**Kick-off: rental survey aircraft**

A rental firm hires out survey aircraft to land surveyors and quarries by the week. Crews change constantly, land hard and pack badly. The firm wants a small electric twin-boom survey aircraft, 150 a year.

**Flying**
- Camera: 0.7 kg, body 110 x 74 x 46 mm, lens 62 mm across and 24 mm long, looking straight down. Crews also train with the camera left out.
- At least 45 minutes at about 60 km/h. Top speed 25 m/s, pull-ups to 4 g, air up to 35 °C.
- Drive power 900 W at 22.2 V. The firm's packs are 10 Ah, 177 x 66 x 59 mm and 1.36 kg.
- Take-off mass no more than 7 kg.

**Field use**
- No runway. It leaves the firm's bungee at 16 m/s; the bungee ends in a steel ring and pulls up to 150 N.
- It lands on grass and stubble, with stops of up to 10 g.
- Crews will lift it by the tail.
- All battery power must be cut from outside.
- One person rigs it in 15 minutes. No packed piece is longer than 1.5 m, to fit an estate car.
- Wings, tail, drive and whatever touches the ground are swapped at the depot without glue.

**Making**
- Cost aim: €3,000 in parts and labour, without camera. Tooling for the whole aircraft: €40,000.
- The maker is a light-airframe workshop. It has no laminating room and only three assemblers.

**Design reasoning**

## What 7 kg has to survive

I size everything at the mass limit. Positions are in mm aft of the nose, heights in mm above the belly line.

- **Pull-up, 4 g:** each wing half lifts 7 x 9.81 x 4 / 2 = 137 N, acting about 590 mm out if it spreads with the chord. That is 81 N m at the centre line.
- **Launch:** wing area is about 0.54 m². With a lift coefficient of 1.2, stall is √(2 x 68.7 / (1.225 x 0.54 x 1.2)) = 13.2 m/s, below the bungee's 16 m/s.
- **Landing, 10 g:** the battery pushes forward with 1.36 x 98 = 133 N.
- **Lifting by the tail:** with the nose resting on the ground, the hand carries up to about 19 N. The tail's own weight takes 5 N of that, so 14 N goes through the booms.

## Where the propeller, wing joint and skins go

| Choice | Taken | Weighed | Why it loses |
|---|---|---|---|
| Motor | Behind the pod, between the booms | In the nose | The propeller meets the stubble first, and takes the place where the battery balances the aircraft |
| Landing | On the belly | Wheels | They dig into stubble and add parts that break |
| Wing | Two panels | One piece | 2.5 m long; the car takes 1.5 m |
| | | Three pieces | Fits, but needs a second joint and plug on each side |
| Wing skins | 0.5 mm ABS on pocketed foam | 1 mm ABS, no foam | 0.57 kg more sheet, and over a free width of 100 mm it buckles at only about 0.8 MPa |
| | | Injection moulded | Tools for skins 1.25 m long would break the tooling budget |

The fins are fixed and the aircraft turns by banking, so three servos do all the steering.

## A wing that comes apart at the middle

A carbon tube, 20 mm outside and 16 mm inside, joins the panels. Its section modulus is 464 mm³, so 81 N m gives 175 MPa. The 16 x 14 mm boom tube would see 487 MPa there. The joiner is 900 mm long and reaches 140 mm past each boom, so the boom fairings can hook round its sleeves.

Outboard of the joiner, two 8 x 1 mm carbon caps carry the bending. At 451 mm out, 31 N m over a depth of about 28 mm gives about 1,110 N, or 139 MPa.

One M5 bolt holds each panel down on a double plywood plate. A 6 mm carbon pin, 106 mm behind the bolts, holds the rear. Lifting by the tail puts 14 N x 887 mm / 106 mm = 117 N on it.

Foam pockets are at most 22 mm wide. There the 0.5 mm skin buckles at about 4 x 2,060 x (0.5/22)² = 4.3 MPa.

## Booms and tail as one unit

The booms stand 620 mm apart, which leaves 124 mm between a 356 mm propeller and the tubes. Each boom slides 156 mm into its fairing. An M4 bolt lies in a groove round the boom's end plug, so the boom needs no turning to line up and its bore stays free for the elevator lead. In a 10 g landing about 18 N of tail on a 666 mm lever puts 72 MPa in each boom.

The stabiliser is 592 x 148 mm, about 840 mm behind the wing. Its tail volume is 0.0876 x 0.84 / (0.54 x 0.216) = 0.63.

## Landing on the belly with a propeller behind

An open blade reaches down to 11 mm above the belly line, so it would strike at about 3° nose up. The blades therefore fold aft when the controller brakes the motor. A landing before they have folded can break them, and pieces flung off under power can hurt the crew, so on landing the autopilot has the motor braked 10 m above the landing place. At 17 m/s and a lift-to-drag ratio of 10 the aircraft sinks at 1.7 m/s, which leaves about 6 s; the height is to be tested. On the bungee the blades must stay folded too: a motor start only after release isn't in the model yet, and has to be set before the first launch. Two runners on the camera hatch carry the aircraft as it rocks back, and hold the window about 6 mm off the ground. Beyond roughly 9° nose up, the fins touch.

The launching ring goes on a 4 mm steel pin sunk in the skid, where nothing can catch. The pin stands 8 mm free: 150 x 8 / 6.28 = 191 MPa with the ring at its tip.

The battery sits in the nose between a foam bumper and a bonded stop, which also fixes the balance. The camera is centred at 430 mm, beside the estimated balance point at 431 mm, so leaving it out hardly shifts the balance.

## Force at each moving axis

| Axis | Needed | Given |
|---|---|---|
| Propeller | About 117 W of thrust power at 17 m/s, for a lift-to-drag ratio of 10 | Direct drive, 0.8 N m rated at 8,500 rpm, so 712 W at the shaft; the 1.0 N m peak puts 9 N on each of four mount screws |
| Each aileron | About 0.11 N m at 25 m/s, full deflection (383 Pa x 0.0216 m² x 0.045 m x 0.3) | 0.3 N m rated, 0.7 N m peak at the hinge |
| Elevator | About 0.11 N m | The same |

The motor's own two ball bearings carry the propeller. A nose on the propeller adapter puts the thrust on the motor's circlip. The servos' geared outputs work 18 mm horns through 13.5 mm arms. The surfaces bend on cloth strips, which have no pins to wear.

## Materials and processes at 150 a year

| Pieces | Material | Process | What it asks of the shape |
|---|---|---|---|
| Pod, wing and tail skins | ABS 1.5 and 0.5 mm | Vacuum forming in female tools, routing | Seams with draft; the outside stays exact |
| Canopy | ASA 1 mm | The same | The same |
| Frames, ribs, webs, trays | Plywood 3 mm | Laser | Flat pieces with tenons and half laps that locate themselves |
| Fairings, fittings, firewall, hatch, skid | PA12 | Printing | No tools, so shapes can follow the skin |
| Wing and stabiliser cores | Rigid foam | Routing | Pockets with 5 mm corners |
| Aileron and elevator skins, servo covers | ABS 0.5 mm | Laser | Flat |
| Small spars, rails | Spruce | Sawing | Constant section |
| Motor cross, latch slider | Aluminium 6061 | Laser | Flat |
| Boom plugs and sockets | Aluminium 6061 | Turning | Round |
| Propeller adapter | Aluminium 7075 | Turning | Hexagon bar for a spanner |
| Control horns | Phenolic laminate, 2 mm | Laser | Flat |

Bought: carbon tubes and strips, motor, folding propeller, 60 A controller, servos, autopilot, radios, aerials, pitot tube, connectors and fasteners.

## Power, leads and air

At 900 W the pack gives 900 / 22.2 = 41 A. The plus lead runs through an arming plug on the right flank, then the power board, its fuses and the controller. The board also makes 5, 6 and 12 V. Servo leads run behind the spar to plugs under the wing roots; the elevator's continues through the left boom. The compass lies in the right boom fairing, about 250 mm from the power leads. The right aileron's lead passes less than 10 mm from it, though, so the heading error with that servo loaded has to be measured, and the lead twisted or the compass moved if it shows. Two hoses join the pitot tube to its sensor. A scoop under the tail cone cools controller and motor, and the air leaves through the firewall.

## Building and servicing

1. Bond the plywood skeleton and firewall into the right pod half, fit and wire the motor, then close the left half.
2. Build each wing on its web: ribs, fairing, sleeve, caps, lower skin, cores, aileron, upper skin.
3. Close the fins over their fittings, bond in the booms and screw the fins to the stabiliser.
4. In the field, join three plugs, slide in the wings and tail, and tighten four bolts.

The camera is strapped to its hatch on the bench, and the hatch takes four screws. The motor comes out rearward on its cross. Glue would tie the controller to its deck, so a strap holds it, between two vents. With the wings off, the controller comes out forward through the rear frame and up through the wing plate.

## Check against the brief

| Target | Verdict |
|---|---|
| 150 a year | Processes chosen for it; no laminating room needed, as all carbon is bought as tubes, rod and strips; assembly hours for three people to be tested |
| Camera size, view downward | Size met: the body passes a 116 x 90 mm way and the lens a 64 mm collar; view to be tested, as the window is 46 mm clear under a 62 mm lens |
| Flying without the camera | To be tested: balance estimated at 32.5% of mean chord, against an aft limit of 33% |
| 45 minutes | To be tested: 178 Wh usable / about 225 W = 47 minutes at 7 kg, if drive efficiency is 55% |
| 25 m/s, 4 g | Servos have margin; speed and wing to be tested |
| 900 W, 22.2 V, given pack | Pack and voltage met: 177 mm of 6S pack in 177.5 mm between bumper and stop; 900 W is 41 A, against 40 A steady and 49 A in bursts through the board, so its copper and fuses have to be worked out for 41 A steady and its heating tested |
| 35 °C | To be tested; the airflow is unmeasured |
| 7 kg | Not shown yet: design mass 5.5 kg, though parts, leads, paint and glue may add up to 6.2 kg, which leaves 0.8 kg for the screwed skid and the nose cap. Work out both, and weigh the first one |
| Bungee, 16 m/s and 150 N | Speed met by sum; the pin's printed seat to be tested; the ring's size to be asked of the firm, as its pocket is 24 mm wide |
| 10 g landings | Missed at the nose, which needs the crushable cap described below; the rest is to be tested |
| Lifting by the tail | 117 N on the pin; to be tested |
| Power cut from outside | Met: pulling the arming plug opens the plus lead ahead of the board, which feeds everything |
| Rigging in 15 minutes | To be tested |
| Packed length 1.5 m | Met: 1,305 mm, the left panel with its pin, once the joiner is drawn out |
| Swaps without glue | Missed for the belly skid and the pod's shell, which are bonded; met for wings, tail, motor, controller, propeller and hatch runners; reaching the controller is to be tested. The skid must be screwed on and reach forward under all of the belly that touches down, which adds weight; its screws have to be worked out for the bungee's 150 N and for a 10 g stop, up to 7 x 98 = 686 N, and the belly seam that the bonded skid now laps needs a strip inside |
| €3,000 and €40,000 tooling | Not costed: parts, hours and forming tools must be priced before release; formed skins, laser-cut plywood, printed fittings and stock tubes serve it |

Two other weak spots stay open. Nothing is sealed, so it should not fly in rain; the firm has still to say whether its crews can work with that, or the openings need covers. Braking the motor at 10 m may cost a late go-around, so the lowest height for a restart has to be found along with the braking height.

One more needs a cure. A crushed nose means a new pod shell, and can also crush the lithium pack, 26 mm behind the tip, and set it on fire: the nose needs a crushable cap, screwed on, its depth to be found by drop tests; it adds weight and moves the balance forward.

The model that follows has neither the screwed skid nor the nose cap yet. Both hold up its release, and so does the test of the braking height: nose and motor braking because people could be hurt, the skid because the depot must swap it without glue.

design.py (build123d, millimetres) builds the pieces and their assembly, and ends with product, the parts list, where each made piece names the folder of its shop programs. Part 1 of 4:

FILE: design.py
"""Twin-boom pusher survey aircraft. x runs to the left wing, y aft from the nose, z up from the belly."""
from bisect import bisect
from collections import namedtuple
from functools import cache
from math import atan, atan2, cos, degrees, hypot, radians, sin, sqrt, tan

from build123d import *


SKIN, POD_WALL, CANOPY_WALL = 0.5, 1.5, 1.0
SEAM, GLUE, RIB_GLUE, BEDDING = 0.09, 0.15, 0.19, 0.55  # half a shell seam, two glue lines, and the filled gap on a shell's rough side
DRAFT, SKIRT = 1.5, 3  # lean of a shell at its seam, and how far its tool runs on past it
PLY, THICK_PLY, SLOT_PLAY = 3, 6, 0.2
TRIM_R, FINE_R = 5.2, 1.7  # inside corners that the two trimming cutters leave

# Pod: y, half width, belly, roof, and how full the section is above and below (2 is an ellipse)
POD_ROWS = [(0, 0, 78, 78, 2, 2), (8, 30, 49, 103, 2, 2.1), (30, 56, 24, 129, 2.1, 2.3), (70, 76, 8, 156, 2.2, 2.6), (130, 85, 2, 185, 2.4, 3.1),
            (200, 86, 1, 203, 2.4, 3.2), (300, 86, 1, 208, 2.4, 3.2), (380, 86, 1, 216, 2.4, 3.2), (460, 86, 1, 212, 2.4, 3.2), (505, 85, 12, 211, 2.4, 3.2),
            (550, 79, 41, 216, 2.4, 3.1), (590, 69, 73, 232, 2.4, 2.9), (635, 55, 109, 239, 2.4, 2.7), (672, 42, 138, 236, 2.3, 2.4), (692, 32, 153, 226, 2.3, 2.3),
            (700, 27, 159, 220, 2.3, 2.3)]
POD_LENGTH = 689  # the firewall's flange ends the pod
SILL_Z, CANOPY_GAP = 140, 0.5
CANOPY_EDGE = [(186, SILL_Z), (231, 172), (252, 214)]  # y, z of the arc that ends the canopy
ROOF_GAP = (376, 530)  # the wing shows through the roof between these
WING_PLAY = 0.6
INLET_Y, INLET_D = 72, 24  # air for the battery enters under the chin
SCOOP_Y, SCOOP_RISE, SCOOP_HOLE_D, SCOOP_W, SCOOP_H, SCOOP_RUN = 605, 39, 50, 56, 28, (-34, 31)  # ram air for the drive, under the tail cone
PRINT_WALL, STRIP_W, STRIP_T = 1.5, 16, 1
SEAM_STRIPS = {"Nose": (0, 39.5, 0), "Keel": (88, 255.5, -1), "Heel": (503.5, 580, -1), "Roof": (534, 660, 1)}  # from y to y, along belly (-1), roof (1) or both
SKID_Y, SKID_W, SKID_T = (205, 363), 56, 1
HOOK_Y, HOOK_BOSS_D, HOOK_POCKET, HOOK_RAKE, HOOK_PIN, HOOK_SEAT = 283, 48, (24, 38, 14), 40, (4, 20), 12  # for the launching bungee's ring

# Payload hatch in the belly
BAY_Y, BAY_Z, BAY_R, BAY_PLAY, BAY_WAY, COAMING_TOP = (364, 497), 16, 6.2, 0.3, (116, 90), 22
BAY_SCREW_X, BAY_SCREW_Y, BAY_SCREW_Z = 18, (371, 486), 10.5
RUNNER_X, RUNNER_W, RUNNER_RAMP, RUNNER_H, COLLAR_D, COLLAR_SPIGOT_D, CRADLE_Z, CRADLE = 30, 8, 16, 4, 69, 66.6, 34, (112, 87)

# Pod frames and trays
NOSE_FRAME_Y, FRONT_FRAME_Y, MID_FRAME_Y, REAR_FRAME_Y, FIREWALL_Y = 20, 256, 378, 500, 691  # the firewall by its aft face
FRAME_RING, TENON_W, TENON_X, VENT_D = 13, 20, 24, 14
NOSE_VENT_AT, NOSE_VENT_D = (34, 78), 10
FLOOR_Z, FLOOR_HALF, FLOOR_BAR, PAD_T = 42, 56, 10, 3
HOLD_HALF, HOLD_Z = 62, (38, 111)  # the way through the frames for leads and air
BAR_TOP, DECK_Z, DECK_LENGTH, UPPER_WAY_Z = 119, 124, 56, (137, 175)
RAIL, RAIL_X, RAIL_Z, RAIL_Y = 10, 47, 116, 228
TRAY_Z, TRAY_HALF, TRAY_FRONT, TRAY_SCREW_Y, TONGUE_W = RAIL_Z + RAIL, 52, 244, 238, 50
SILL_OPENING = [(27, 58), (50, 76), (66, 110)]  # x, y of the corners on one side
MAGNET_D, MAGNET_AT = 8, (72.5, 166)
PEG_AT, PEG_D, PEG_L, PEG_POINT, PEG_PLAY, PEG_SINK_D = (71.5, 148), 5, 22, 5, 0.4, 7.4
PLATE_OPENING = (80, 58, 451)  # across, along, y

# Canopy latch
LATCH_Y, LATCH_T, HANDLE_W, HANDLE_TOP = 99, 3, 4, 186
LATCH_TRAVEL, LATCH_PLAY, LATCH_Z, LATCH_H, MAST_W, MAST_Z = 10, 0.3, 133, 17, 12, 165
LINER_W, LINER_T, NOSE_PLAY, NOSE_CHAMFER = 9, 1, 0.6, 1
LATCH_BAR_Y, LATCH_RAMP, SPRING_TONGUE = (54, 62, 160), (5, 13), 7  # nose, shoulder and tail; the lead-in's run and rise, 21 degrees
SPRING_D, SPRING_WIRE, SPRING_COILS, SPRING_FITTED, SPRING_FREE = 5.5, 0.5, 10, 20, 26
LATCH_GUIDE_Y = (LATCH_BAR_Y[1], LATCH_BAR_Y[2] + SPRING_FITTED + 3)

# Aerials and pitot tube
AERIAL_LEAN, GNSS_Y, WHIP_PITCH = 5, 300, 29
GNSS_D, GNSS_TOP_D, GNSS_H, GNSS_FLANGE_D, GNSS_FLANGE_T = 33, 27, 63, 45, 2.5
GNSS_SCREW_X, GNSS_NECK_D, GNSS_MODULE_D, SCREW_BOSS_D, ROOF_BLOCK_T = 19.5, 26, 22, 5.6, 9
GNSS_SCREW_Z, WHIP_SEAT, SIDE_SEAT = 0.3, 5.2, 0.5  # heights of the seats above the skin
ROOF_WHIP_H, SIDE_WHIP_H, SIDE_WHIP_OUT = 127, 200, 37
SIDE_JACK, SIDE_LEAN = (85, 272, 66), 3
JACK_BOSS_D, JACK_GRIP, JACK_FLATS, JACK_NUT, JACK_L, SMA_D, SMA_PITCH = 12, 6, 8, 2, 14, 6.35, 25.4 / 36  # SMA bulkhead jack, 1/4-36 UNS
PITOT_X, PITOT_Z, PITOT_D, PITOT_Y = 73.5, 46, 4, (29, 115)
PITOT_SLOT = (86, 44, 7)  # y, length, height

# Equipment
BATTERY, BATTERY_Y, BATTERY_STOP = (66, 177, 59), NOSE_FRAME_Y + PLY + PAD_T, (50, 7, 7)
STRAP_W, STRAP_T, BATTERY_STRAP_Y, CAMERA_STRAP_X = 16, 1.2, (80, 165), 44
CAMERA, CAMERA_Y, LENS_D, LENS_L = (110, 74, 46), 430, 62, 24
PANE_D, PANE_T, PANE_Z = 50, 2, 6
BOARD, BOARD_Y, BOARD_HOLES, SPACER_H = (100, 72, 1.6), 282, (74, 62), 5
XT60_AT, XT60_PITCH, XH_PITCH = [(-26, -20), (-26, 20)], 7.2, 2.5  # battery in, controller out
# Poles, x, y and turn of each lead's socket; no two have the same number of poles
XH_AT = {"Lead": (3, -9, 30, 0), "Servo": (9, 15, 30, 0), "Switch": (4, 45, -20.25, 90), "Payload": (2, 45, -5.75, 90), "Autopilot": (8, 45, 12, 90)}
PILOT_Y, PILOT_SIZE, PILOT_HOLES = 350, 38, 30.5  # 30.5 square flight board pattern, M3
RECEIVER, RECEIVER_AT, RADIO, RADIO_AT = (20, 34, 8), (-38, 350), (24, 44, 10), (38, 350)
AIRSPEED, AIRSPEED_AT, COMPASS = (16, 22, 9), (47, 150), (20, 3, 12)
PANEL_AT, PANEL_D, PANEL_DEPTH, PANEL_SOCKET_UP, PANEL_SWITCH_UP = (-85.6, 315, 78), 44, 8, 6, -11  # arming plug and switch, on the right flank
BATTERY_PLUG_AT, PHASE_PLUG_Y, ROOT_PLUG_Y, ROOT_PLUG_Z = (0, 256, 80), 585, 436, 166
BATTERY_PLUG, PHASE_PLUG, ROOT_PLUGS = (15.6, 24, 8.2), (20, 30, 8), ((16, 24, 6), (21, 24, 6))
ESC, ESC_Y = (70, 34, 14), 534
POWER_LEAD_D, CORE_D = 4.8, 1.3  # 10 and 22 AWG

# Propeller drive
THRUST_Z, PROP_Y, PROP_PITCH, PROP_ANGLE = 189, 706, 203, 15
BLADE_ROWS = [(26, 6.6, 6, 0), (31, 11, 5, 1), (38, 18, 4.4, 3), (48, 23, 3.8, 4), (72, 23, 3.2, 3), (100, 22, 2.6, 2), (130, 20, 2.1, 1),
              (155, 17, 1.7, 1), (168, 12, 1.3, 3), (178, 3, 0.8, 7)]  # radius, chord, thickness, lead of its middle
HUB_D, HUB_T, YOKE_W, YOKE_L, PIVOT_R, PIVOT_D, SHANK, FOLD = 18, 10, 12, 48, 18, 3, 7, 90
MOTOR_D, MOTOR_L, MOTOR_HOLES, SHAFT_D, SHAFT_OUT, SHAFT_FLAT = 42, 50, 25, 5, 19, 2  # four M3 on a 25 circle
CIRCLIP_Z, FLAT_L, FLAT_TURNS = 0.75, 5, (30, 150)
STACK_D, STACK_Z, MOTOR_BEARING = 35, (-40, -10), (13, 4)
MOUNT_T, MOUNT_ARM_W, MOUNT_HOLES = 3, 11, (38, 38)
FIREWALL_SKIRT, FIREWALL_BOSS, GUARD_GAP, GUARD_ARC, PHASE_Z, PHASE_PITCH = 30, (10, 8), 1.5, 120, 153, 5
ADAPTER_FLATS, ADAPTER_L, STUD_D, STUD_L, STUD_THREAD, ADAPTER_BORE, SET_SCREW_Z = 16, 10.5, 8, 22, 14, 19.5, 5
ADAPTER_NOSE = PROP_Y - ADAPTER_L - FIREWALL_Y - CIRCLIP_Z

# Sections: per cent of the chord along and high; from the last point they run straight to a trailing edge 2 x EDGE thick
EDGE, INCIDENCE = 0.8, 2
WING_TOP = ((0, 0), (1.2, 2.2), (2.5, 3.3), (5, 4.9), (10, 7.1), (20, 9.3), (30, 10.1), (40, 10), (50, 9.2), (60, 7.9), (70, 6.1))
WING_BOTTOM = ((0, 0), (1.2, 1.5), (2.5, 2), (5, 2.6), (10, 2.9), (20, 80 * tan(radians(INCIDENCE))))
STAB_FOIL = ((0, 0), (1.2, 1.7), (2.5, 2.4), (5, 3.4), (10, 4.5), (20, 5.2), (32, 5.1), (46, 5), (58, 4.8), (68, 4))
FIN_FOIL = ((0, 0), (1.2, 2), (2.5, 2.9), (5, 4), (10, 5.3), (20, 6.5), (30, 6.7), (45, 6.2), (60, 4.9), (70, 3.8))

# Wing: y from its leading edge, z from its flat underside
WING_Y, WING_Z, HALF_SPAN, ROOT_SEAM, KINK_X = 360, 191, 1250, 0.25, 330
LUG_W, LUG_L, LUG_FLANGE = 6, 14, (20, 26)
ROOT_X = LUG_W / 2 + ROOT_SEAM
ROOT_CHORD, TIP_CHORD, TIP_LENGTH, TIP_CORNERS = 240, 180, 55, (18, 36)
BOLT_X, BOLT_Y, BOLT_RECESS_D = 40, 52, 11
BOLT_SEAT_Z, BLOCK_W, BLOCK_FOOT_D, WAVE_WASHER_T = 22, 18, 12, 0.5
SPAR_Y, SPAR_END, CAP_W, CAP_T, LAP_Z = 70, 1193, 8, 1, 14
TUBE_Y, TUBE_Z, SLEEVE_D, JOINER_D, JOINER_L = 82.6, 15.5, 22, 20, 900
SLIDE_PLAY, JOINER_ROOM = 0.2, 0.8  # round the ground tubes, and at each end of the joiner
PIN_Y, PIN_Z, PIN_D, PIN_L = 158, 11, 6, 110
DRAG_SPAR_Y, DRAG_LAP_Z, REAR_SPAR_W = 171, 8, 4
LEAD_Y, LEAD_Z, LEAD_HOLE_D = 108, 14, 10
CENTRE_RIB_X, OUTER_RIB_X = BOLT_X + BLOCK_W / 2, (JOINER_L / 2 + JOINER_ROOM, 1186)
WEB_SLOTS, WEB_SLOT_PITCH, WEB_SLOT = 15, 47, (27, 9)
TIP_RIM, RIM_GLUE, FIN_RIM = (11, 25, 34), (0.15, 0.2, 2.5), 5  # width, width at the trailing edge, corner; glue above, below and at its end; width in the fin
AILERON_X, AILERON_L, AILERON_CHORD = 700, 480, 45

# Their pockets leave the skins 22 free at most, which buckle at 4.2 MPa or more: twice the shear of a hard landing. Rows are y to y
CORE_WEB, CORE_CELL, CORE_R, CORE_TAIL, CORE_PLAY, LEAD_GROOVE = 3, 85, 5, 12, 0.2, (12, 17)
NOSE_POCKETS = ((10, 27.5), (30.5, 48), (51, 72))
REAR_POCKETS = ((97, 118), (121, 142), (145, 166), (169, 190), (193, 214))
TRAILING_POCKETS, STAB_POCKETS = ((176, 198),), ((28, 50), (53, 75), (78, 100))

# Booms and their fairings: y from the wing's leading edge
BOOM_X, BOOM_Z, BOOM_D, BOOM_BORE = 310, 195, 16, 14
FAIRING_R, FAIRING_Y, FAIRING_BAY, FAIRING_COLLAR = 13.2, (86, 273), 27, (10.8, 11)  # the collar's radius and length
FAIRING_SLOTS = (164, 80)  # where the upper and the lower skin open for it
SOCKET_D, SOCKET_BORE, SOCKET_Y = 18, BOOM_D + SLIDE_PLAY, (140, 274)
PLUG_Y, PLUG_HEAD, PLUG_SPIGOT, PLUG_BORE, PLUG_GROOVE_D, PLUG_GROOVE_W = 118, 32, 25, 9.5, 12.4, 4.4
CROSS_BOLT_X, CROSS_BOLT_Y, CROSS_BOLT_Z, CROSS_NUT_Z = 8.3, 130, -4.6, (13, 21)  # the bolt lies beside the boom's axis, in the plug's groove
FAIRING_WAY, FAIRING_WAY_Y, BOOM_PLUG_Y = (17, 22), 98, 300  # the leads' way across the fairing, and the elevator's plug in the boom

# Tail: y from the stabiliser's leading edge, z from the booms
TAIL_Y, TAIL_CHORD, STAB_HALF, FIN_SCREW_Y = 1222, 148, 296, 77
FIN_ROWS = ((-51, 48, 93, 0.8), (0, 0, TAIL_CHORD, 1), (232, 85, 84, 0.8))  # z, leading edge, chord, share of the section's thickness
FIN_TIP = (4, 3, 2)  # length, and how far its two corners are drawn in
FITTING_D, FITTING_NOSE, FITTING_H, FITTING_WEB, BOOM_END, FIN_SPAR_Y = 18.6, -4, 20, 6, 45, 111
FRONT_SPAR_FOOT, FRONT_SPAR_RAKE, FRONT_SPAR_L = (54, 7.5), 14, 195  # y, z
FITTING_NOTCH = [(-12, -9.6), (9.5, -9.6), (41, 0), (5, 9.6), (-12, 9.6)]  # y, z
KEY_Y, KEY_L, KEY_H, TAIL_LEAD_Y = 78, 54, 9, 60  # the stabiliser's key in the fitting
STAB_SPAR_Y, STAB_SPAR_D, ROOT_PLUG, STAB_BELLY = 21, 8, 10, 7.9
ELEVATOR_CHORD = 40

# Control surfaces and their servos: y from the hinge or the servo's shaft
HINGE_T, HINGE_GAP, HINGE_LAP, BEVEL, END_GAP = 0.3, 1, 11, 25, 1
HORN, HORN_T, HORN_TAB, HORN_EYE_D, ARM, LINK_RUN, AILERON_HORN_X = 18, 2, 16, 1.65, 13.5, 57, 110
SERVO, SERVO_X, SERVO_Y, SERVO_Z, LUG_T = (35, 30, 10), 4, 7.5, 6.2, 2
SERVO_LUGS = [(12, SERVO_Y - 18.5), (12, SERVO_Y + 18.5), (42.5, SERVO_Y)]
SERVO_PLUG, SERVO_PLUG_AT = (20, 8, 2.7), (57, -2, SERVO_Z)
HATCH, HATCH_X, COVER_SCREWS, FRAME_Z = (63, 47), 20.5, (54, 37), 0.65
CLEVIS_L, CLEVIS_W, CLEVIS_PIN_D, ROD_D, ROD_PITCH, ROD_L, ROD_THREAD = 17, 5.6, 1.6, 2, 0.4, 35, 9

SWEEP = degrees(atan((ROOT_CHORD - TIP_CHORD) / (HALF_SPAN - TIP_LENGTH - KINK_X)))
WING_ROWS = ((-SKIRT, 0, ROOT_CHORD, 1), (KINK_X, 0, ROOT_CHORD, 1), (HALF_SPAN - TIP_LENGTH, 0, TIP_CHORD, 1))
STAB_ROWS = ((-STAB_HALF - SKIRT, 0, TAIL_CHORD, 1), (STAB_HALF + SKIRT, 0, TAIL_CHORD, 1))
NOSE_Z = ROOT_CHORD * sin(radians(INCIDENCE)) + EDGE
WING, TAIL = Pos(0, WING_Y, WING_Z), Pos(0, TAIL_Y, BOOM_Z)
CHORD = Pos(0, 0, NOSE_Z) * Rot(-INCIDENCE, 0, 0)  # the plane in which the wing's skins meet
MOTOR = Pos(0, FIREWALL_Y, THRUST_Z) * Rot(-90, 0, 0)
ROOF = Pos(0, GNSS_Y, next(row[3] for row in POD_ROWS if row[0] == GNSS_Y)) * Rot(-AERIAL_LEAN, 0, 0)
FLANK = Plane(SIDE_JACK, (0, sin(radians(SIDE_LEAN)), cos(radians(SIDE_LEAN))), (1, 0, 0)).location
PANEL = Plane(PANEL_AT, (0, -1, 0), (-1, 0, 0)).location
FRONT_SPAR = Pos(0, *FRONT_SPAR_FOOT) * Rot(-FRONT_SPAR_RAKE, 0, 0)
UP = (Align.CENTER, Align.CENTER, Align.MIN)
DOWN = (Align.CENTER, Align.CENTER, Align.MAX)
CORNER = (Align.MIN, Align.MIN)
FAR = 300

Flap = namedtuple("Flap", "length chord over under height depth horn")  # slopes of its two sides; the hinge above the seam and above the underside


def flap(length, chord, top, bottom, sweep, horn):
    over, under = (foil[-1][1] / (100 - foil[-1][0]) / cos(radians(sweep)) for foil in (top, bottom))
    height = EDGE + over * chord - (SKIN + HINGE_T / 2) * hypot(1, over)
    return Flap(length, chord, over, under, height, height + EDGE + under * chord, horn)


AILERON = flap(AILERON_L, AILERON_CHORD, WING_TOP, WING_BOTTOM, SWEEP, AILERON_HORN_X)
ELEVATOR = flap(2 * (STAB_HALF - END_GAP), ELEVATOR_CHORD, STAB_FOIL, STAB_FOIL, 0, STAB_HALF - END_GAP)
AILERON_HINGE = Pos(AILERON_X, ROOT_CHORD - (AILERON_X - KINK_X) * tan(radians(SWEEP))) * Rot(0, 0, -SWEEP) * Pos(0, -AILERON_CHORD, AILERON.height)
ELEVATOR_HINGE = Pos(-ELEVATOR.horn, TAIL_CHORD - ELEVATOR_CHORD, ELEVATOR.height)
AILERON_SERVO = AILERON_HINGE * Pos(AILERON.horn, -LINK_RUN, -AILERON.depth - LINK_RUN * AILERON.under) * Rot(degrees(atan(AILERON.under)), 0, 0)
ELEVATOR_SERVO = Pos(0, TAIL_CHORD - ELEVATOR_CHORD - LINK_RUN, -STAB_BELLY)


# ---- Outer shapes

def smooth(knots, values):
    """A curve through the values that never overshoots them."""
    rates = [(b - a) / (v - u) for u, v, a, b in zip(knots, knots[1:], values, values[1:])]
    slopes = [rates[0], *(2 * p * q / (p + q) if p * q > 0 else 0 for p, q in zip(rates, rates[1:])), rates[-1]]

    def at(u):
        k = min(max(bisect(knots, u) - 1, 0), len(rates) - 1)
        h = knots[k + 1] - knots[k]
        t = (u - knots[k]) / h
        return (1 - t) ** 2 * ((1 + 2 * t) * values[k] + t * h * slopes[k]) + t * t * ((3 - 2 * t) * values[k + 1] + (t - 1) * h * slopes[k + 1])
    return at


POD_CURVES = [smooth([sqrt(row[0]) for row in POD_ROWS], [row[k] for row in POD_ROWS]) for k in range(1, 6)]
SCOOP = Pos(0, SCOOP_Y, POD_CURVES[1](sqrt(SCOOP_Y))) * Rot(SCOOP_RISE, 0, 0)  # y aft along the belly, z into the pod


def pod_surface(y, angle):
    """A point of the pod's left side; the angle runs from -90 at the belly to 90 at the roof."""
    half, belly, roof, above, below = (curve(sqrt(y)) for curve in POD_CURVES)
    c, s, n = cos(radians(angle)), sin(radians(angle)), above if angle > 0 else below
    r = (abs(c) ** n + abs(s) ** n) ** (-1 / n)
    return Vector(half * r * c, y, (roof + belly) / 2 + ((roof - belly) / 2 - half * r * c * tan(radians(DRAFT))) * r * s)


def pod_line(y, inset, ease=0.0):
    """The left side from belly to roof, that far inside the skin, and further by ease at belly, flank and roof."""
    points = []
    for angle in range(-90, 91, 10):
        depth, source = inset + ease * cos(radians(2 * angle)) ** 2, y - inset
        for _ in range(4):
            p = pod_surface(source, angle)
            normal = (pod_surface(source + 0.01, angle) - p).cross(pod_surface(source, angle + 0.01) - p).normalized()
            source = max(y + depth * normal.Y, 0.01)
        points.append(Vector(p.X - depth * normal.X if abs(angle) < 90 else 0, y, p.Z - depth * normal.Z))
    return points


def pod_ring(y, inset, ease=0.0):
    side = pod_line(y, inset, ease)
    return Wire([Edge.make_spline([*side, *(Vector(-p.X, y, p.Z) for p in side[-2:0:-1])], periodic=True, parameters=list(range(2 * len(side) - 1)))])


def pod_half_ring(y, inset):
    side, past = pod_line(y, inset), SKIRT + inset
    low, high = (p + Vector(-past, 0, way * past * tan(radians(DRAFT))) for p, way in ((side[0], -1), (side[-1], 1)))
    ways = [Vector(way, 0, tan(radians(DRAFT))) * (a - b).length for way, a, b in ((1, side[0], side[1]), (-1, side[-1], side[-2]))]
    return Wire([Edge.make_line(low, side[0]), Edge.make_spline(side, ways, parameters=list(range(len(side))), scale=False),
                 Edge.make_line(side[-1], high), Edge.make_line(high, low)])


@cache
def pod_shape(inset=0.0, whole=False):
    """The pod as a solid, or its left half with a skirt past the seam. The sections crowd together round the nose."""
    stations = [inset * (1 - k / 26) + hypot(56, 4 + 17.8 * k) - 56 for k in range(43)]
    return Solid.make_loft([(pod_ring if whole else pod_half_ring)(y, inset) for y in stations])


@cache
def pod_stretch(start, end, inset):
    """A length of the pod as a solid."""
    bays = max(round((end - start) / 15), 4)
    return Solid.make_loft([pod_ring(start + (end - start) * k / bays, inset) for k in range(bays + 1)])


def pod_section(y, inset=POD_WALL + 0.1, ease=0.4):
    """A frame's outline, with the pod's z as its y."""
    return Rot(-90, 0, 0) * Pos(0, -y, 0) * Face(pod_ring(y, inset, ease))


def pod_slice(plane, inset):
    """Where a plane cuts the pod, laid flat."""
    return plane.to_local_coords(pod_shape(inset, True).intersect(Face.make_rect(6 * FAR, 6 * FAR, plane)).faces()[0])


def pod_plan(z, inset):
    """A deck's outline at that height."""
    return pod_slice(Plane.XY.offset(z), inset)


def foil_edges(foil, chord, inset=0.0, full=1.0):
    """One side of a section in the XY plane, that far inside the skin: its curve, and its straight run to the trailing edge."""
    knots, fall = [sqrt(s) for s, _ in foil], foil[-1][1] / (100 - foil[-1][0])
    heights = [chord * h / 100 + EDGE * s / foil[-1][0] for s, h in foil]
    curve, points = smooth(knots, heights), [Vector(inset, 0)]
    for u, z in zip(knots[1:], heights[1:]):
        slope = -fall if u == knots[-1] else (curve(u + 0.01) - curve(u - 0.01)) / (0.04 * u * chord / 100)
        points.append(Vector(u * u * chord / 100 + inset * slope / hypot(1, slope), z - inset / hypot(1, slope)))
    points.append(Vector(chord - inset, EDGE + inset * (fall - hypot(1, fall))))
    points[1:] = [Vector(p.X, full * p.Y + (1 - full) * (EDGE - inset)) for p in points[1:]]
    ways = [Vector(0, points[1].Y / knots[1]), Vector(1, -fall * full) * (2 * knots[-1] * chord / 100)]
    return [Edge.make_spline(points[:-1], ways, parameters=knots, scale=False), Edge.make_line(points[-2], points[-1])]


def foil_half_ring(foil, x, lead, chord, full, inset):
    edges, past = foil_edges(foil, chord, inset, full), SKIRT + inset
    lean = past * tan(radians(2 * DRAFT))
    corners = [edges[1] @ 1, Vector(chord - inset + lean, -past), Vector(inset - lean, -past), edges[0] @ 0]
    return Plane.YZ.offset(x) * Pos(lead, 0) * Wire([*edges, *(Edge.make_line(a, b) for a, b in zip(corners, corners[1:]))])


def row_at(rows, x):
    a, b = next((a, b) for a, b in zip(rows, rows[1:]) if x <= b[0])
    return tuple(u + (v - u) * (x - a[0]) / (b[0] - a[0]) for u, v in zip(a, b))


@cache
def foil_shape(foil, rows, tips=(None, None), inset=0.0):
    """One side of a flying surface along X, with a skirt below its seam. tips: length and corners of each closed end, where the sheet draws thinner."""
    places = [rows[0][0]]
    for a, b in zip(rows, rows[1:]):
        bays = 1 if a[1:] == b[1:] else round((b[0] - a[0]) / 60)
        places += [a[0] + (b[0] - a[0]) * (k + 1) / bays for k in range(bays)]
    stations = [row_at(rows, x - 1e-9) for x in places]
    ends = []
    for end, way, tip in ((0, -1, tips[0]), (-1, 1, tips[1])):
        x, lead, chord, full = stations[end]
        if tip:
            turns = [radians(14 * k) for k in range(7)]
            ends.append([(x + way * (tip[0] - 0.7 * inset) * sin(t) / sin(turns[-1]), lead + tip[1] * (1 - cos(t)), chord - (tip[1] + tip[2]) * (1 - cos(t)), full * cos(t),
                          inset * (1 - 0.3 * sin(t))) for t in turns])
        else:
            stations[end] = (x + way * inset, lead, chord, full)
    shape = Solid.make_loft([foil_half_ring(foil, *s, inset) for s in stations], ruled=True)
    return shape.fuse(*(Solid.make_loft([foil_half_ring(foil, *s) for s in end]) for end in ends)) if ends else shape


def foil_face(top, bottom, chord, inset=0.0, full=1.0):
    """A whole section in the XY plane; inside the skin it ends short of the trailing edge."""
    sides = []
    for foil in (top, bottom):
        curve, run = foil_edges(foil, chord, inset, full)
        sides.append([curve, run.trim(0, 1 - 12 / ((run @ 1).X - (run @ 0).X)) if inset > 0 else run])
    lower = [edge.mirror(Plane.XZ) for edge in sides[1]]
    return Face(Wire([*sides[0], Edge.make_line(sides[0][1] @ 1, lower[1] @ 1), *lower]))


@cache
def wing_section(x, inset=0.0):
    """The wing's section at x, with the wing's y and z as its x and y."""
    return Pos(0, NOSE_Z) * Rot(0, 0, -INCIDENCE) * foil_face(WING_TOP, WING_BOTTOM, row_at(WING_ROWS, x)[2], inset)


def stab_section(inset=0.0):
    return foil_face(STAB_FOIL, STAB_FOIL, TAIL_CHORD, inset)


def fin_section(z, inset=0.0):
    _, lead, chord, full = row_at(FIN_ROWS, z)
    return Pos(lead, 0) * foil_face(FIN_FOIL, FIN_FOIL, chord, inset, full)


def room(section, *places):
    """The bottom and the top that a section leaves free at all these places along its chord."""
    boxes = [section.intersect(Edge.make_line((y, -FAR), (y, FAR))).edges()[0].bounding_box() for y in places]
    return max(box.min.Y for box in boxes), min(box.max.Y for box in boxes)


def wing_shape(foil, inset=0.0):
    return foil_shape(foil, WING_ROWS, (None, (TIP_LENGTH, *TIP_CORNERS)), inset)


def stab_shape(inset=0.0):
    return foil_shape(STAB_FOIL, STAB_ROWS, (None, None), inset)


def fin_shape(inset=0.0):
    return foil_shape(FIN_FOIL, FIN_ROWS, (FIN_TIP, FIN_TIP), inset)


def both_sides(*points):
    return [(way * x, *rest) for x, *rest in points for way in (1, -1)]


def grid(across, along, x=0, y=0):
    return [(x + i * across / 2, y + k * along / 2) for k in (-1, 1) for i in (1, -1)]


def other_hand(piece, about=Plane.YZ):
    with BuildPart() as p:
        mirror(piece, about=about)
    return p.part


# ---- Pod shell and canopy

def canopy_outline():
    """The canopy's opening, seen from the side."""
    with BuildSketch() as s:
        with BuildLine():
            ThreePointArc(*CANOPY_EDGE)
            Polyline(CANOPY_EDGE[-1], (CANOPY_EDGE[-1][0], FAR), (0, FAR), (0, SILL_Z), CANOPY_EDGE[0])
        make_face()
        fillet(s.vertices().sort_by_distance((*CANOPY_EDGE[0], 0))[0], TRIM_R)
    return s.sketch


def wing_slot():
    """The panels slide in through it from the sides."""
    with BuildSketch() as s:
        add(Pos(WING_Y, WING_Z) * wing_section(ROOT_X, -WING_PLAY))
        with Locations((WING_Y + TRIM_R - 2 * WING_PLAY, WING_Z + NOSE_Z + WING_PLAY)):
            Circle(TRIM_R)
        with Locations((WING_Y + ROOT_CHORD - 4, WING_Z + 1.1)):
            SlotCenterToCenter(8, 2 * FINE_R)
        with Locations((ROOF_GAP[0], WING_Z + NOSE_Z)):
            Rectangle(ROOF_GAP[1] - ROOF_GAP[0], FAR / 4, align=CORNER)
    return s.sketch


def pitot_slot(play=0.0):
    with BuildSketch() as s:
        with Locations((PITOT_SLOT[0], PITOT_Z)):
            SlotOverall(PITOT_SLOT[1] - play, PITOT_SLOT[2] - play)
    return s.sketch


def bay_outline(grown=0.0):
    """The payload hatch, seen from the side."""
    with BuildSketch() as s:
        with Locations((sum(BAY_Y) / 2, BAY_Z + BAY_PLAY + grown)):
            RectangleRounded(BAY_Y[1] - BAY_Y[0] + 2 * grown, 3 * BAY_Z, BAY_R + grown, align=(Align.CENTER, Align.MAX))
    return s.sketch


def pod_holes(hand):
    """Each hole's place just outside the skin, with z outward, its diameter and its depth."""
    holes = [(ROOF * Pos(0, 0, 4), GNSS_NECK_D + 0.5, 12), (ROOF * Pos(0, WHIP_PITCH, 8), JACK_BOSS_D, 10), (ROOF * Pos(hand * GNSS_SCREW_X, 0, 2), SCREW_BOSS_D, 10),
             (Pos(0, HOOK_Y, 0) * Rot(180, 0, 0), HOOK_BOSS_D, 8), (Pos(0, INLET_Y, 4) * Rot(170, 0, 0), INLET_D, 12), (SCOOP * Pos(0, 0, -2) * Rot(180, 0, 0), SCOOP_HOLE_D, 10)]
    return holes + [(FLANK * Pos(0, 0, 2), JACK_BOSS_D, 8) if hand > 0 else (PANEL * Pos(0, 0, 2), PANEL_D, 8)]


@cache
def pod_blank():
    """The left half as it is formed."""
    with BuildPart() as p:
        add(pod_shape())
        add(pod_shape(POD_WALL), mode=Mode.SUBTRACT)
        with Locations((SEAM, POD_LENGTH, -1)):
            Box(FAR, 3 * FAR, FAR, align=(Align.MIN, Align.MAX, Align.MIN), mode=Mode.INTERSECT)
    return p.part


def pod_openings(hand):
    return [canopy_outline(), wing_slot(), bay_outline()] + [pitot_slot()] * (hand > 0)


def pod_half(hand):
    blank, openings = pod_blank() if hand > 0 else other_hand(pod_blank()), pod_openings(hand)
    with BuildPart() as p:
        add(blank)
        for opening in openings:
            extrude(Plane.YZ.offset(-FAR / 2) * opening, FAR, dir=(1, 0, 0), mode=Mode.SUBTRACT)
        for place, d, depth in pod_holes(hand):
            with Locations(place):
                Cylinder(d / 2, depth, align=DOWN, mode=Mode.SUBTRACT)
    return p.part


def make_pod_left():
    return pod_half(1)


def make_pod_right():
    return pod_half(-1)


def make_seam_strip(name):
    """Bonded into the right half, it pilots the left one and laps the seam."""
    (start, end, side), outer, inner = SEAM_STRIPS[name], pod_shape(POD_WALL + GLUE, True), pod_shape(POD_WALL + GLUE + STRIP_T, True)
    with BuildPart() as p:
        with Locations((0, (start + end) / 2, SILL_Z + side * FAR / 2)):
            Box(STRIP_W, end - start, FAR)
        add(outer, mode=Mode.INTERSECT)
        add(inner, mode=Mode.SUBTRACT)
    return p.part


HOOK = Pos(0, HOOK_Y + 3, HOOK_POCKET[2] * (0.5 + 3 / HOOK_POCKET[1])) * Rot(90 - HOOK_RAKE, 0, 0)  # where the pin enters the pocket's roof, z inward


def make_skid():
    """Its boss goes through the skin and bears on the front frame. The hook lies sunk in it, so that nothing catches on landing."""
    outer, inner, (wide, long, deep) = Face(pod_ring(SKID_Y[0], -SKID_T - 0.1)), Face(pod_ring(SKID_Y[0], -0.1)), HOOK_POCKET
    with BuildPart() as p:
        extrude(outer, SKID_Y[1] - SKID_Y[0], dir=(0, 1, 0))
        with Locations((0, sum(SKID_Y) / 2, 0)):
            Box(SKID_W, FAR, 20, mode=Mode.INTERSECT)
        with BuildPart():
            with Locations((0, HOOK_Y, -1)):
                Cylinder(HOOK_BOSS_D / 2 - GLUE, deep + 3, align=UP)
            with Locations(*both_sides((wide / 2 + 2 + FAR / 2, HOOK_Y, 5))):
                Box(FAR, FAR, FAR, align=UP, mode=Mode.SUBTRACT)
            extrude(Pos(0, -1, 0) * Face(pod_ring(SKID_Y[0], -SKID_T / 2)), FAR, dir=(0, 1, 0), mode=Mode.INTERSECT)
        with BuildPart(mode=Mode.SUBTRACT):
            extrude(Pos(0, -1, 0) * inner, FAR, dir=(0, 1, 0))
            with Locations((0, HOOK_Y, -1)):
                Cylinder(HOOK_BOSS_D / 2 - GLUE, deep + 3, align=UP, mode=Mode.SUBTRACT)
        with Locations(HOOK):
            Cylinder(HOOK_PIN[0] + 1, HOOK_SEAT + 2, align=UP)
        with BuildSketch(Plane.YZ):
            with Locations((HOOK_Y, 0)):
                Polygon((-long / 2, -1), (long / 2, -1), (long / 2, deep), (-long / 2, 0), align=None)
        extrude(amount=wide / 2, both=True, mode=Mode.SUBTRACT)
        with Locations(HOOK * Pos(0, 0, HOOK_SEAT)):
            Cylinder(HOOK_PIN[0] / 2 + 0.05, HOOK_PIN[1], align=DOWN, mode=Mode.SUBTRACT)
    return p.part


def make_scoop():
    """Its spigot sits in the hole in the belly, and its flange is bonded across the seam."""
    flange, skin = (SCOOP.inverse() * pod_stretch(SCOOP_Y - 50, SCOOP_Y + 50, -gap) for gap in (GLUE + PRINT_WALL, GLUE))
    (lip, tail), sunk = SCOOP_RUN, 10
    with BuildPart() as p:
        for wall, mode in ((0, Mode.ADD), (PRINT_WALL, Mode.SUBTRACT)):
            with BuildPart(mode=mode):
                with BuildSketch(Plane.YZ):
                    with BuildLine():
                        Polyline((tail - wall, 0), (tail - wall, sunk), (lip - wall, sunk), (lip - wall, wall - SCOOP_H), (lip + 8, wall - SCOOP_H))
                        EllipticalCenterArc((lip + 8, 0), tail - lip - 8 - wall, SCOOP_H - wall, start_angle=270, arc_size=90)
                    make_face()
                extrude(amount=SCOOP_W / 2 - wall, both=True)
        with BuildPart():
            with BuildSketch(Plane.XY.offset(sunk / 2)):
                with Locations((0, (lip + tail) / 2)):
                    RectangleRounded(SCOOP_W + 10, tail - lip + 10, 6)
            extrude(amount=-SCOOP_H)
            add(flange, mode=Mode.INTERSECT)
        with BuildPart(mode=Mode.SUBTRACT):
            add(skin)
            Cylinder(SCOOP_HOLE_D / 2 - GLUE, 2 * sunk, mode=Mode.SUBTRACT)
        Cylinder(SCOOP_HOLE_D / 2 - GLUE - PRINT_WALL, 2 * sunk, mode=Mode.SUBTRACT)
    return p.part


def handle_slot():
    with BuildSketch() as s:
        with Locations((0, LATCH_Y + LATCH_TRAVEL / 2)):
            SlotOverall(LATCH_TRAVEL + HANDLE_W + 4, LATCH_T + 1.6, rotation=90)
    return s.sketch


def canopy_shape(inset=0.0):
    return pod_stretch(30, 270, inset)


def canopy_side():
    return Pos(-CANOPY_GAP, CANOPY_GAP) * canopy_outline()


@cache
def canopy_blank():
    with BuildPart() as p:
        add(canopy_shape())
        add(canopy_shape(CANOPY_WALL), mode=Mode.SUBTRACT)
        split(bisect_by=Plane.XY.offset(SILL_Z + CANOPY_GAP / 2))
    return p.part


def make_canopy():
    blank, side, slot = canopy_blank(), canopy_side(), handle_slot()
    with BuildPart() as p:
        add(blank)
        extrude(Plane.YZ.offset(-FAR / 2) * side, FAR, dir=(1, 0, 0), mode=Mode.INTERSECT)
        extrude(slot, FAR, mode=Mode.SUBTRACT)
    return p.part


def make_canopy_frame():
    """The ends of its slot stop the latch."""
    plan = pod_plan(SILL_Z + PLY, CANOPY_WALL + GLUE)
    with BuildPart() as p:
        with BuildSketch():
            add(plan)
            Rectangle(FAR, 2 * (CANOPY_EDGE[0][0] - LATCH_TRAVEL - 1), mode=Mode.INTERSECT)
            with Locations(*both_sides((37, PEG_AT[1] - 1))):
                RectangleRounded(48, 38, 10, mode=Mode.SUBTRACT)
            with Locations(*both_sides((34, LATCH_Y + 4))):
                Circle(17, mode=Mode.SUBTRACT)
            with Locations(*both_sides(MAGNET_AT)):
                Circle(MAGNET_D / 2 + 0.05, mode=Mode.SUBTRACT)
            with Locations(*both_sides(PEG_AT)):
                Circle(PEG_D / 2 + 0.1, mode=Mode.SUBTRACT)
            with Locations((0, LATCH_Y + LATCH_TRAVEL / 2)):
                Rectangle(LATCH_T + 4 * LATCH_PLAY, MAST_W + LATCH_TRAVEL, mode=Mode.SUBTRACT)
        extrude(amount=PLY)
    return p.part


def make_sill():
    plan, side = pod_plan(SILL_Z, POD_WALL + GLUE), [*SILL_OPENING, (SILL_OPENING[-1][0], FAR)]
    with BuildPart() as p:
        with BuildSketch():
            add(plan)
            Rectangle(FAR, 2 * FRONT_FRAME_Y, mode=Mode.INTERSECT)
            with BuildSketch(mode=Mode.SUBTRACT) as opening:
                Polygon(*side, *((-x, y) for x, y in side[::-1]), align=None)
                fillet(opening.vertices(), 14)
            with Locations(*both_sides(MAGNET_AT)):
                Circle(MAGNET_D / 2 + 0.05, mode=Mode.SUBTRACT)
        extrude(amount=PLY)
        with Locations(*both_sides((*PEG_AT, PLY))):
            CounterSinkHole((PEG_D + PEG_PLAY) / 2, PEG_SINK_D / 2, counter_sink_angle=90)
    return p.part


def make_canopy_peg():
    """Its point is in the sill before the latch's ramp meets it."""
    with BuildPart() as p:
        with BuildSketch(Plane.XZ):
            Polygon((0, PLY), (0, -PEG_L), (0.6, -PEG_L), (PEG_D / 2, PEG_POINT - PEG_L), (PEG_D / 2, PLY), align=None)
        revolve(axis=Axis.Z)
        with BuildSketch(Plane.XY.offset(PLY)):
            SlotOverall(4 * PEG_D, 1.5 * PEG_D, rotation=90)
        extrude(amount=PRINT_WALL)
    return p.part


def make_latch_guide():
    """A channel for the slider, closed by the liner, and a bore for the spring."""
    (start, end), tail, top = LATCH_GUIDE_Y, LATCH_BAR_Y[2], SILL_Z - LATCH_Z
    floor = top - LINER_T - LATCH_H - 2 * LATCH_PLAY
    with BuildPart() as p:
        with BuildSketch(Plane.XZ.offset(-end)) as s:
            with Locations((0, top)):
                Rectangle(LINER_W + 1, top - floor + 2, align=(Align.CENTER, Align.MAX))
                Rectangle(2 * LINER_W, PLY, align=(Align.CENTER, Align.MAX))
            fillet(s.vertices().group_by(Axis.Y)[0], 3)
        extrude(amount=end - start)
        with Locations(Pos(0, start, 0) * Rot(90, 0, 0)):
            CounterSinkHole(SPRING_D / 2 + 0.35, SPRING_D / 2 + 0.85, tail + SPRING_FITTED - start, 90)
        with Locations((0, tail + LATCH_TRAVEL + 0.5, floor)):
            Box(LATCH_T + 2 * LATCH_PLAY, FAR, FAR, align=(Align.CENTER, Align.MAX, Align.MIN), mode=Mode.SUBTRACT)
        with Locations((0, (start + end) / 2, top)):
            Box(LINER_W + SLOT_PLAY, end - start - 2 * PRINT_WALL, LINER_T, align=DOWN, mode=Mode.SUBTRACT)
    return p.part


def make_latch_liner():
    """Lies captive in the guide's rebate, and keeps the slider off the plywood."""
    start, end = LATCH_GUIDE_Y
    with BuildPart() as p:
        with BuildSketch():
            with Locations((0, (start + end) / 2)):
                Rectangle(LINER_W, end - start - 2 * PRINT_WALL - SLOT_PLAY)
            with Locations((0, LATCH_Y + LATCH_TRAVEL / 2)):
                Rectangle(LATCH_T + 2 * LATCH_PLAY, MAST_W + LATCH_TRAVEL + 1, mode=Mode.SUBTRACT)
        extrude(amount=LINER_T)
    return p.part


def make_latch_slider():
    """Bolt and handle in one, with the pod's y and z as its x and y. Its nose snaps under the sill."""
    (nose, shoulder, tail), (run, rise), top = LATCH_BAR_Y, LATCH_RAMP, SILL_Z - LINER_T - LATCH_PLAY
    catch = SILL_Z - PLY - NOSE_PLAY
    bottom, mast = top - LATCH_H, [(MAST_W / 2, top), (MAST_W / 2, SILL_Z + PLY + 0.5), (HANDLE_W / 2, MAST_Z), (HANDLE_W / 2, HANDLE_TOP)]
    with BuildPart() as p:
        with BuildSketch() as s:
            Polygon((nose + NOSE_CHAMFER, catch), (nose, catch - NOSE_CHAMFER), (nose, bottom + rise), (nose + run, bottom), (tail, bottom), (tail, top),
                    *((LATCH_Y + y, z) for y, z in mast), *((LATCH_Y - y, z) for y, z in mast[::-1]), (shoulder, top), (shoulder, catch), align=None)
            fillet(s.vertices().group_by(Axis.Y)[-1], 1.5)
            with Locations((tail, LATCH_Z)):
                SlotOverall(2 * SPRING_TONGUE, LATCH_T - 0.2)
        extrude(amount=LATCH_T)
    return p.part


def make_latch_spring():
    return make_tube(SPRING_D, SPRING_D - 2 * SPRING_WIRE, SPRING_FITTED)


# ---- Pod frames and trays. A frame lies with the pod's z as its y

def mortises(z, places=(TENON_X, -TENON_X), height=PLY):
    with BuildSketch() as s:
        with Locations(*((x, z + height / 2) for x in places)):
            Rectangle(TENON_W + SLOT_PLAY, height + SLOT_PLAY)
    return s.sketch


def tenons(y, places=(TENON_X, -TENON_X), length=PLY):
    with BuildSketch() as s:
        with Locations(*((x, y) for x in places)):
            Rectangle(TENON_W, length, align=(Align.CENTER, Align.MIN))
    return s.sketch


def rail_seats():
    with BuildSketch() as s:
        with Locations(*both_sides((RAIL_X, RAIL_Z + RAIL / 2))):
            Rectangle(RAIL + SLOT_PLAY, RAIL + SLOT_PLAY)
    return s.sketch


def hold_frame(y, bottom=HOLD_Z[0]):
    """What the three frames of the hold share: the outline, and the way for leads and air."""
    section = pod_section(y)
    with BuildSketch() as s:
        add(section)
        with Locations((0, (bottom + HOLD_Z[1]) / 2)):
            RectangleRounded(2 * HOLD_HALF, HOLD_Z[1] - bottom, 8, mode=Mode.SUBTRACT)
    return s.sketch


def wing_frame(y):
    """A frame that carries the wing plate."""
    frame, top = hold_frame(y), tenons(WING_Z - THICK_PLY, length=THICK_PLY - 0.5)
    with BuildSketch() as s:
        add(frame)
        Rectangle(FAR, 2 * (WING_Z - THICK_PLY), mode=Mode.INTERSECT)
        add(top)
        with Locations((0, sum(UPPER_WAY_Z) / 2)):
            RectangleRounded(2 * TRAY_HALF, UPPER_WAY_Z[1] - UPPER_WAY_Z[0], 10, mode=Mode.SUBTRACT)
    return s.sketch


def make_nose_frame():
    """Wedged in the nose, it takes the battery's push on landing. Its two flats pass the seam strip."""
    section, floor = pod_section(NOSE_FRAME_Y, ease=0), mortises(FLOOR_Z, (0,))
    low, high = room(pod_section(NOSE_FRAME_Y, POD_WALL + STRIP_T + 2 * GLUE, 0), STRIP_W / 2)
    with BuildPart() as p:
        with BuildSketch():
            add(section)
            with Locations((0, (low + high) / 2)):
                Rectangle(FAR, high - low, mode=Mode.INTERSECT)
            add(floor, mode=Mode.SUBTRACT)
            with Locations(*both_sides(NOSE_VENT_AT)):
                Circle(NOSE_VENT_D / 2, mode=Mode.SUBTRACT)
        extrude(amount=PLY)
    return p.part


def make_front_frame():
    frame, inner, seats = hold_frame(FRONT_FRAME_Y, FLOOR_Z + FLOOR_BAR), pod_section(FRONT_FRAME_Y, FRAME_RING, 0), [rail_seats(), mortises(FLOOR_Z)]
    with BuildPart() as p:
        with BuildSketch():
            add(frame)
            with BuildSketch(mode=Mode.SUBTRACT):
                add(inner)
                Rectangle(FAR, 2 * BAR_TOP, mode=Mode.SUBTRACT)
            add(seats, mode=Mode.SUBTRACT)
            with Locations((0, FLOOR_Z / 2 + 2)):
                SlotOverall(4 * VENT_D, VENT_D - 4, mode=Mode.SUBTRACT)
        extrude(amount=PLY)
    return p.part


def make_mid_frame():
    """Stands on the hatch's coaming."""
    frame, seats = wing_frame(MID_FRAME_Y), rail_seats()
    with BuildPart() as p:
        with BuildSketch():
            add(frame)
            add(seats, mode=Mode.SUBTRACT)
            Rectangle(FAR, 2 * COAMING_TOP, mode=Mode.SUBTRACT)
            with Locations((0, TRAY_Z + PLY / 2)):
                Rectangle(TONGUE_W + 0.6, PLY + 0.4, mode=Mode.SUBTRACT)
        extrude(amount=PLY)
    return p.part


def make_rear_frame():
    frame, deck = wing_frame(REAR_FRAME_Y + PLY), mortises(DECK_Z)
    with BuildPart() as p:
        with BuildSketch():
            add(frame)
            add(deck, mode=Mode.SUBTRACT)
        extrude(amount=PLY)
    return p.part


def make_firewall():
    """Its skirt is bonded into the tail cone, and its flange puts the thrust on the shell's end. Four bosses carry the motor, the air leaves between them,
    and a guard under the bell keeps the phase leads off it."""
    skin, outer, inner = (pod_shape(inset, True) for inset in (0.0, POD_WALL + GLUE, POD_WALL + GLUE + PRINT_WALL))
    (boss_d, boss_l), guard, flange = FIREWALL_BOSS, MOTOR_D / 2 + GUARD_GAP, FIREWALL_Y - POD_LENGTH - 0.05
    with BuildPart() as p:
        with Locations(MOTOR):
            Box(FAR, FAR, FIREWALL_SKIRT, align=DOWN)
        add(inner, mode=Mode.SUBTRACT)
        with BuildSketch(Plane(MOTOR)):
            with Locations(*grid(*MOUNT_HOLES)):
                Circle(boss_d / 2)
            with PolarLocations(hypot(*MOUNT_HOLES) / 2 + boss_d, 4, start_angle=45):
                Rectangle(2 * boss_d, boss_d)
        extrude(amount=-boss_l)
        with BuildSketch(Plane(MOTOR)):
            with PolarLocations(guard + MOTOR_D / 2, 4, start_angle=45):
                Rectangle(MOTOR_D - 1, 2 * PRINT_WALL)
        extrude(amount=-0.8 * FIREWALL_SKIRT)
        with BuildPart(mode=Mode.INTERSECT):
            add(outer)
            with Locations(MOTOR):
                Box(FAR, FAR, flange, align=DOWN)
        with BuildPart(mode=Mode.SUBTRACT):
            with Locations(MOTOR):
                Box(2 * FAR, 2 * FAR, 2 * flange + 1)
            add(skin, mode=Mode.SUBTRACT)
        with Locations(MOTOR * Pos(0, 0, 0.5 - boss_l) * Rot(0, 0, 90 - GUARD_ARC / 2)):
            Cylinder(guard + PRINT_WALL, MOTOR_L, GUARD_ARC, align=(None, None, Align.MAX))
        with Locations(MOTOR):
            Cylinder(guard, FAR, mode=Mode.SUBTRACT)
            with Locations(*grid(*MOUNT_HOLES)):
                Hole(2, boss_l + 2)
    return p.part


def make_wing_plate():
    """Two are bonded together, and tenoned onto the mid and the rear frame, which take the wing's lift into the shell."""
    plan, start, end = pod_plan(WING_Z, POD_WALL + BEDDING), MID_FRAME_Y - THICK_PLY, WING_Y + PIN_Y + LUG_FLANGE[1] / 2 + 2
    slots = [mortises(y) for y in (MID_FRAME_Y, REAR_FRAME_Y)]
    with BuildPart() as p:
        with BuildSketch():
            add(plan)
            with Locations((0, (start + end) / 2)):
                Rectangle(FAR, end - start, mode=Mode.INTERSECT)
            add(slots, mode=Mode.SUBTRACT)
            with Locations((0, PLATE_OPENING[2])):
                RectangleRounded(*PLATE_OPENING[:2], 6, mode=Mode.SUBTRACT)
            with Locations(*both_sides((BOLT_X, WING_Y + BOLT_Y))):
                Circle(3.3, mode=Mode.SUBTRACT)
            with Locations((0, WING_Y + PIN_Y)):
                Rectangle(LUG_W + SLOT_PLAY, LUG_L + SLOT_PLAY, mode=Mode.SUBTRACT)
        extrude(amount=PLY)
    return p.part

def make_wing_lug():
    """Stands through the wing plate, between the root ribs. The incidence pin passes through it and holds the wing's rear down, 106 behind the bolts."""
    with BuildPart() as p:
        with BuildSketch(Plane.YZ):
            with Locations((0, PIN_Z)):
                Circle(LUG_L / 2)
                Rectangle(LUG_L, PIN_Z + THICK_PLY, align=(Align.CENTER, Align.MAX))
        extrude(amount=LUG_W / 2, both=True)
        with BuildSketch(Plane.XY.offset(-THICK_PLY)):
            RectangleRounded(*LUG_FLANGE, 3)
        extrude(amount=-PLY)
        for hand in (1, -1):
            with Locations(Pos(hand * LUG_W / 2, 0, PIN_Z) * Rot(0, hand * 90, 0)):
                CounterSinkHole(PIN_D / 2 + 0.1, PIN_D / 2 + 0.9, counter_sink_angle=90)
    return p.part


def make_battery_tray():
    front, ends = NOSE_FRAME_Y + PLY, [tenons(NOSE_FRAME_Y, (0,)), tenons(FRONT_FRAME_Y)]
    side = [(TENON_W, front), (FLOOR_HALF - 14, front + 25), (FLOOR_HALF, front + 60), (FLOOR_HALF, FRONT_FRAME_Y)]
    with BuildPart() as p:
        with BuildSketch():
            Polygon(*side, *((-x, y) for x, y in side[::-1]), align=None)
            add(ends)
            with Locations(*both_sides(*((BATTERY[0] / 2 + PLY / 2, y) for y in BATTERY_STRAP_Y))):
                Rectangle(PLY, STRAP_W + 2, mode=Mode.SUBTRACT)
            with Locations((0, FRONT_FRAME_Y - 18)):
                SlotOverall(4 * VENT_D, VENT_D, mode=Mode.SUBTRACT)
        extrude(amount=PLY)
    return p.part


def make_payload_tray():
    """Bonded on the hatch's collar; the camera is strapped to it on the bench."""
    with BuildPart() as p:
        with BuildSketch():
            RectangleRounded(*CRADLE, 3)
            Circle(COLLAR_SPIGOT_D / 2 + GLUE, mode=Mode.SUBTRACT)
            with Locations(*grid(2 * CAMERA_STRAP_X, CAMERA[1] + PLY)):
                Rectangle(STRAP_W + 2, PLY, mode=Mode.SUBTRACT)
        extrude(amount=PLY)
    return p.part


def make_controller_deck():
    ends = tenons(REAR_FRAME_Y)
    with BuildPart() as p:
        with BuildSketch() as s:
            with Locations((0, REAR_FRAME_Y + PLY)):
                Rectangle(ESC[0] + 20, DECK_LENGTH, align=(Align.CENTER, Align.MIN))
            fillet(s.vertices().group_by(Axis.Y)[-1], 8)
            add(ends)
            with Locations(*both_sides((ESC[0] / 2 + PLY / 2, ESC_Y))):
                Rectangle(PLY, STRAP_W + 2, mode=Mode.SUBTRACT)
            with Locations(*((0, ESC_Y + side * (ESC[1] + STRAP_W) / 4) for side in (1, -1))):  # vents, clear of the strap
                SlotOverall(4 * VENT_D, VENT_D - 6, mode=Mode.SUBTRACT)
        extrude(amount=PLY)
    return p.part


def make_rail():
    with BuildPart() as p:
        Box(RAIL, MID_FRAME_Y + PLY - RAIL_Y, RAIL, align=(Align.CENTER, Align.MIN, Align.MIN))
        with Locations((0, TRAY_SCREW_Y - RAIL_Y, RAIL)):
            Hole(2.1)
    return p.part


def make_avionics_tray():
    """Its tongue slides into the mid frame, and two screws through its ears hold it on the rails."""
    with BuildPart() as p:
        with BuildSketch():
            with Locations((0, TRAY_FRONT)):
                Rectangle(2 * TRAY_HALF, MID_FRAME_Y - 0.3 - TRAY_FRONT, align=(Align.CENTER, Align.MIN))
            with Locations((0, MID_FRAME_Y)):
                RectangleRounded(TONGUE_W, 12, 3)
            with Locations(*both_sides((RAIL_X, TRAY_FRONT))):
                SlotCenterToCenter(2 * (TRAY_FRONT - TRAY_SCREW_Y), 2 * (TRAY_HALF - RAIL_X), rotation=90)
            with Locations((0, BOARD_Y)):
                RectangleRounded(BOARD_HOLES[0] - 14, BOARD_HOLES[1] - 10, 8, mode=Mode.SUBTRACT)
            with Locations(*both_sides((RAIL_X, TRAY_SCREW_Y)), *grid(*BOARD_HOLES, y=BOARD_Y), *grid(PILOT_HOLES, PILOT_HOLES, y=PILOT_Y)):
                Circle(1.7, mode=Mode.SUBTRACT)
        extrude(amount=PLY)
    return p.part


def make_battery_stop():
    """Takes the battery's push at launch, and sets the balance."""
    with BuildPart() as p:
        Box(*BATTERY_STOP, align=UP)
    return p.part


def make_battery_pad():
    with BuildPart() as p:
        with BuildSketch():
            RectangleRounded(BATTERY[0] - 10, BATTERY[1] - 30, 5)
        extrude(amount=PAD_T)
    return p.part


def make_bumper():
    with BuildPart() as p:
        with BuildSketch():
            RectangleRounded(BATTERY[0] - 10, BATTERY[2] - 14, 5)
        extrude(amount=PAD_T)
    return p.part


def make_camera_pad():
    with BuildPart() as p:
        with BuildSketch():
            RectangleRounded(CAMERA[0], CAMERA[1] - 1, 5)
            Circle(LENS_D / 2 + 1, mode=Mode.SUBTRACT)
        extrude(amount=PAD_T)
    return p.part


# ---- Fittings in the pod's wall

BAY_SCREWS = both_sides(*((BAY_SCREW_X, y) for y in BAY_SCREW_Y))


def make_hatch_coaming():
    """Bonded round the belly's opening. The hatch bears on it, and it bears on the mid and the rear frame."""
    inner, seat, start = pod_shape(POD_WALL + GLUE, True), bay_outline(-BAY_PLAY), BAY_Y[0] - PLY
    with BuildPart() as p:
        with Locations((0, start, 0)):
            Box(FAR, REAR_FRAME_Y - start, COAMING_TOP, align=(Align.CENTER, Align.MIN, Align.MIN))
        add(inner, mode=Mode.INTERSECT)
        extrude(Plane.YZ * seat, FAR, both=True, mode=Mode.SUBTRACT)
        with BuildSketch():
            with Locations((0, sum(BAY_Y) / 2)):
                Rectangle(FAR, BAY_Y[1] - BAY_Y[0])
        extrude(amount=BAY_Z - BAY_R, mode=Mode.SUBTRACT)
        with BuildSketch():
            with Locations((0, CAMERA_Y)):
                RectangleRounded(*BAY_WAY, 3)
            with Locations(*BAY_SCREWS):
                Circle(2)
        extrude(amount=FAR, mode=Mode.SUBTRACT)
        with BuildSketch(Plane.XY.offset(BAY_Z + PRINT_WALL)):
            with Locations(*((x, y - 0.5) for y in BAY_SCREW_Y for x in (-2 * BAY_SCREW_X, 0, 2 * BAY_SCREW_X))):
                RectangleRounded(2 * BAY_SCREW_X - 11, 12, 2)
        extrude(amount=FAR, mode=Mode.SUBTRACT)
    return p.part
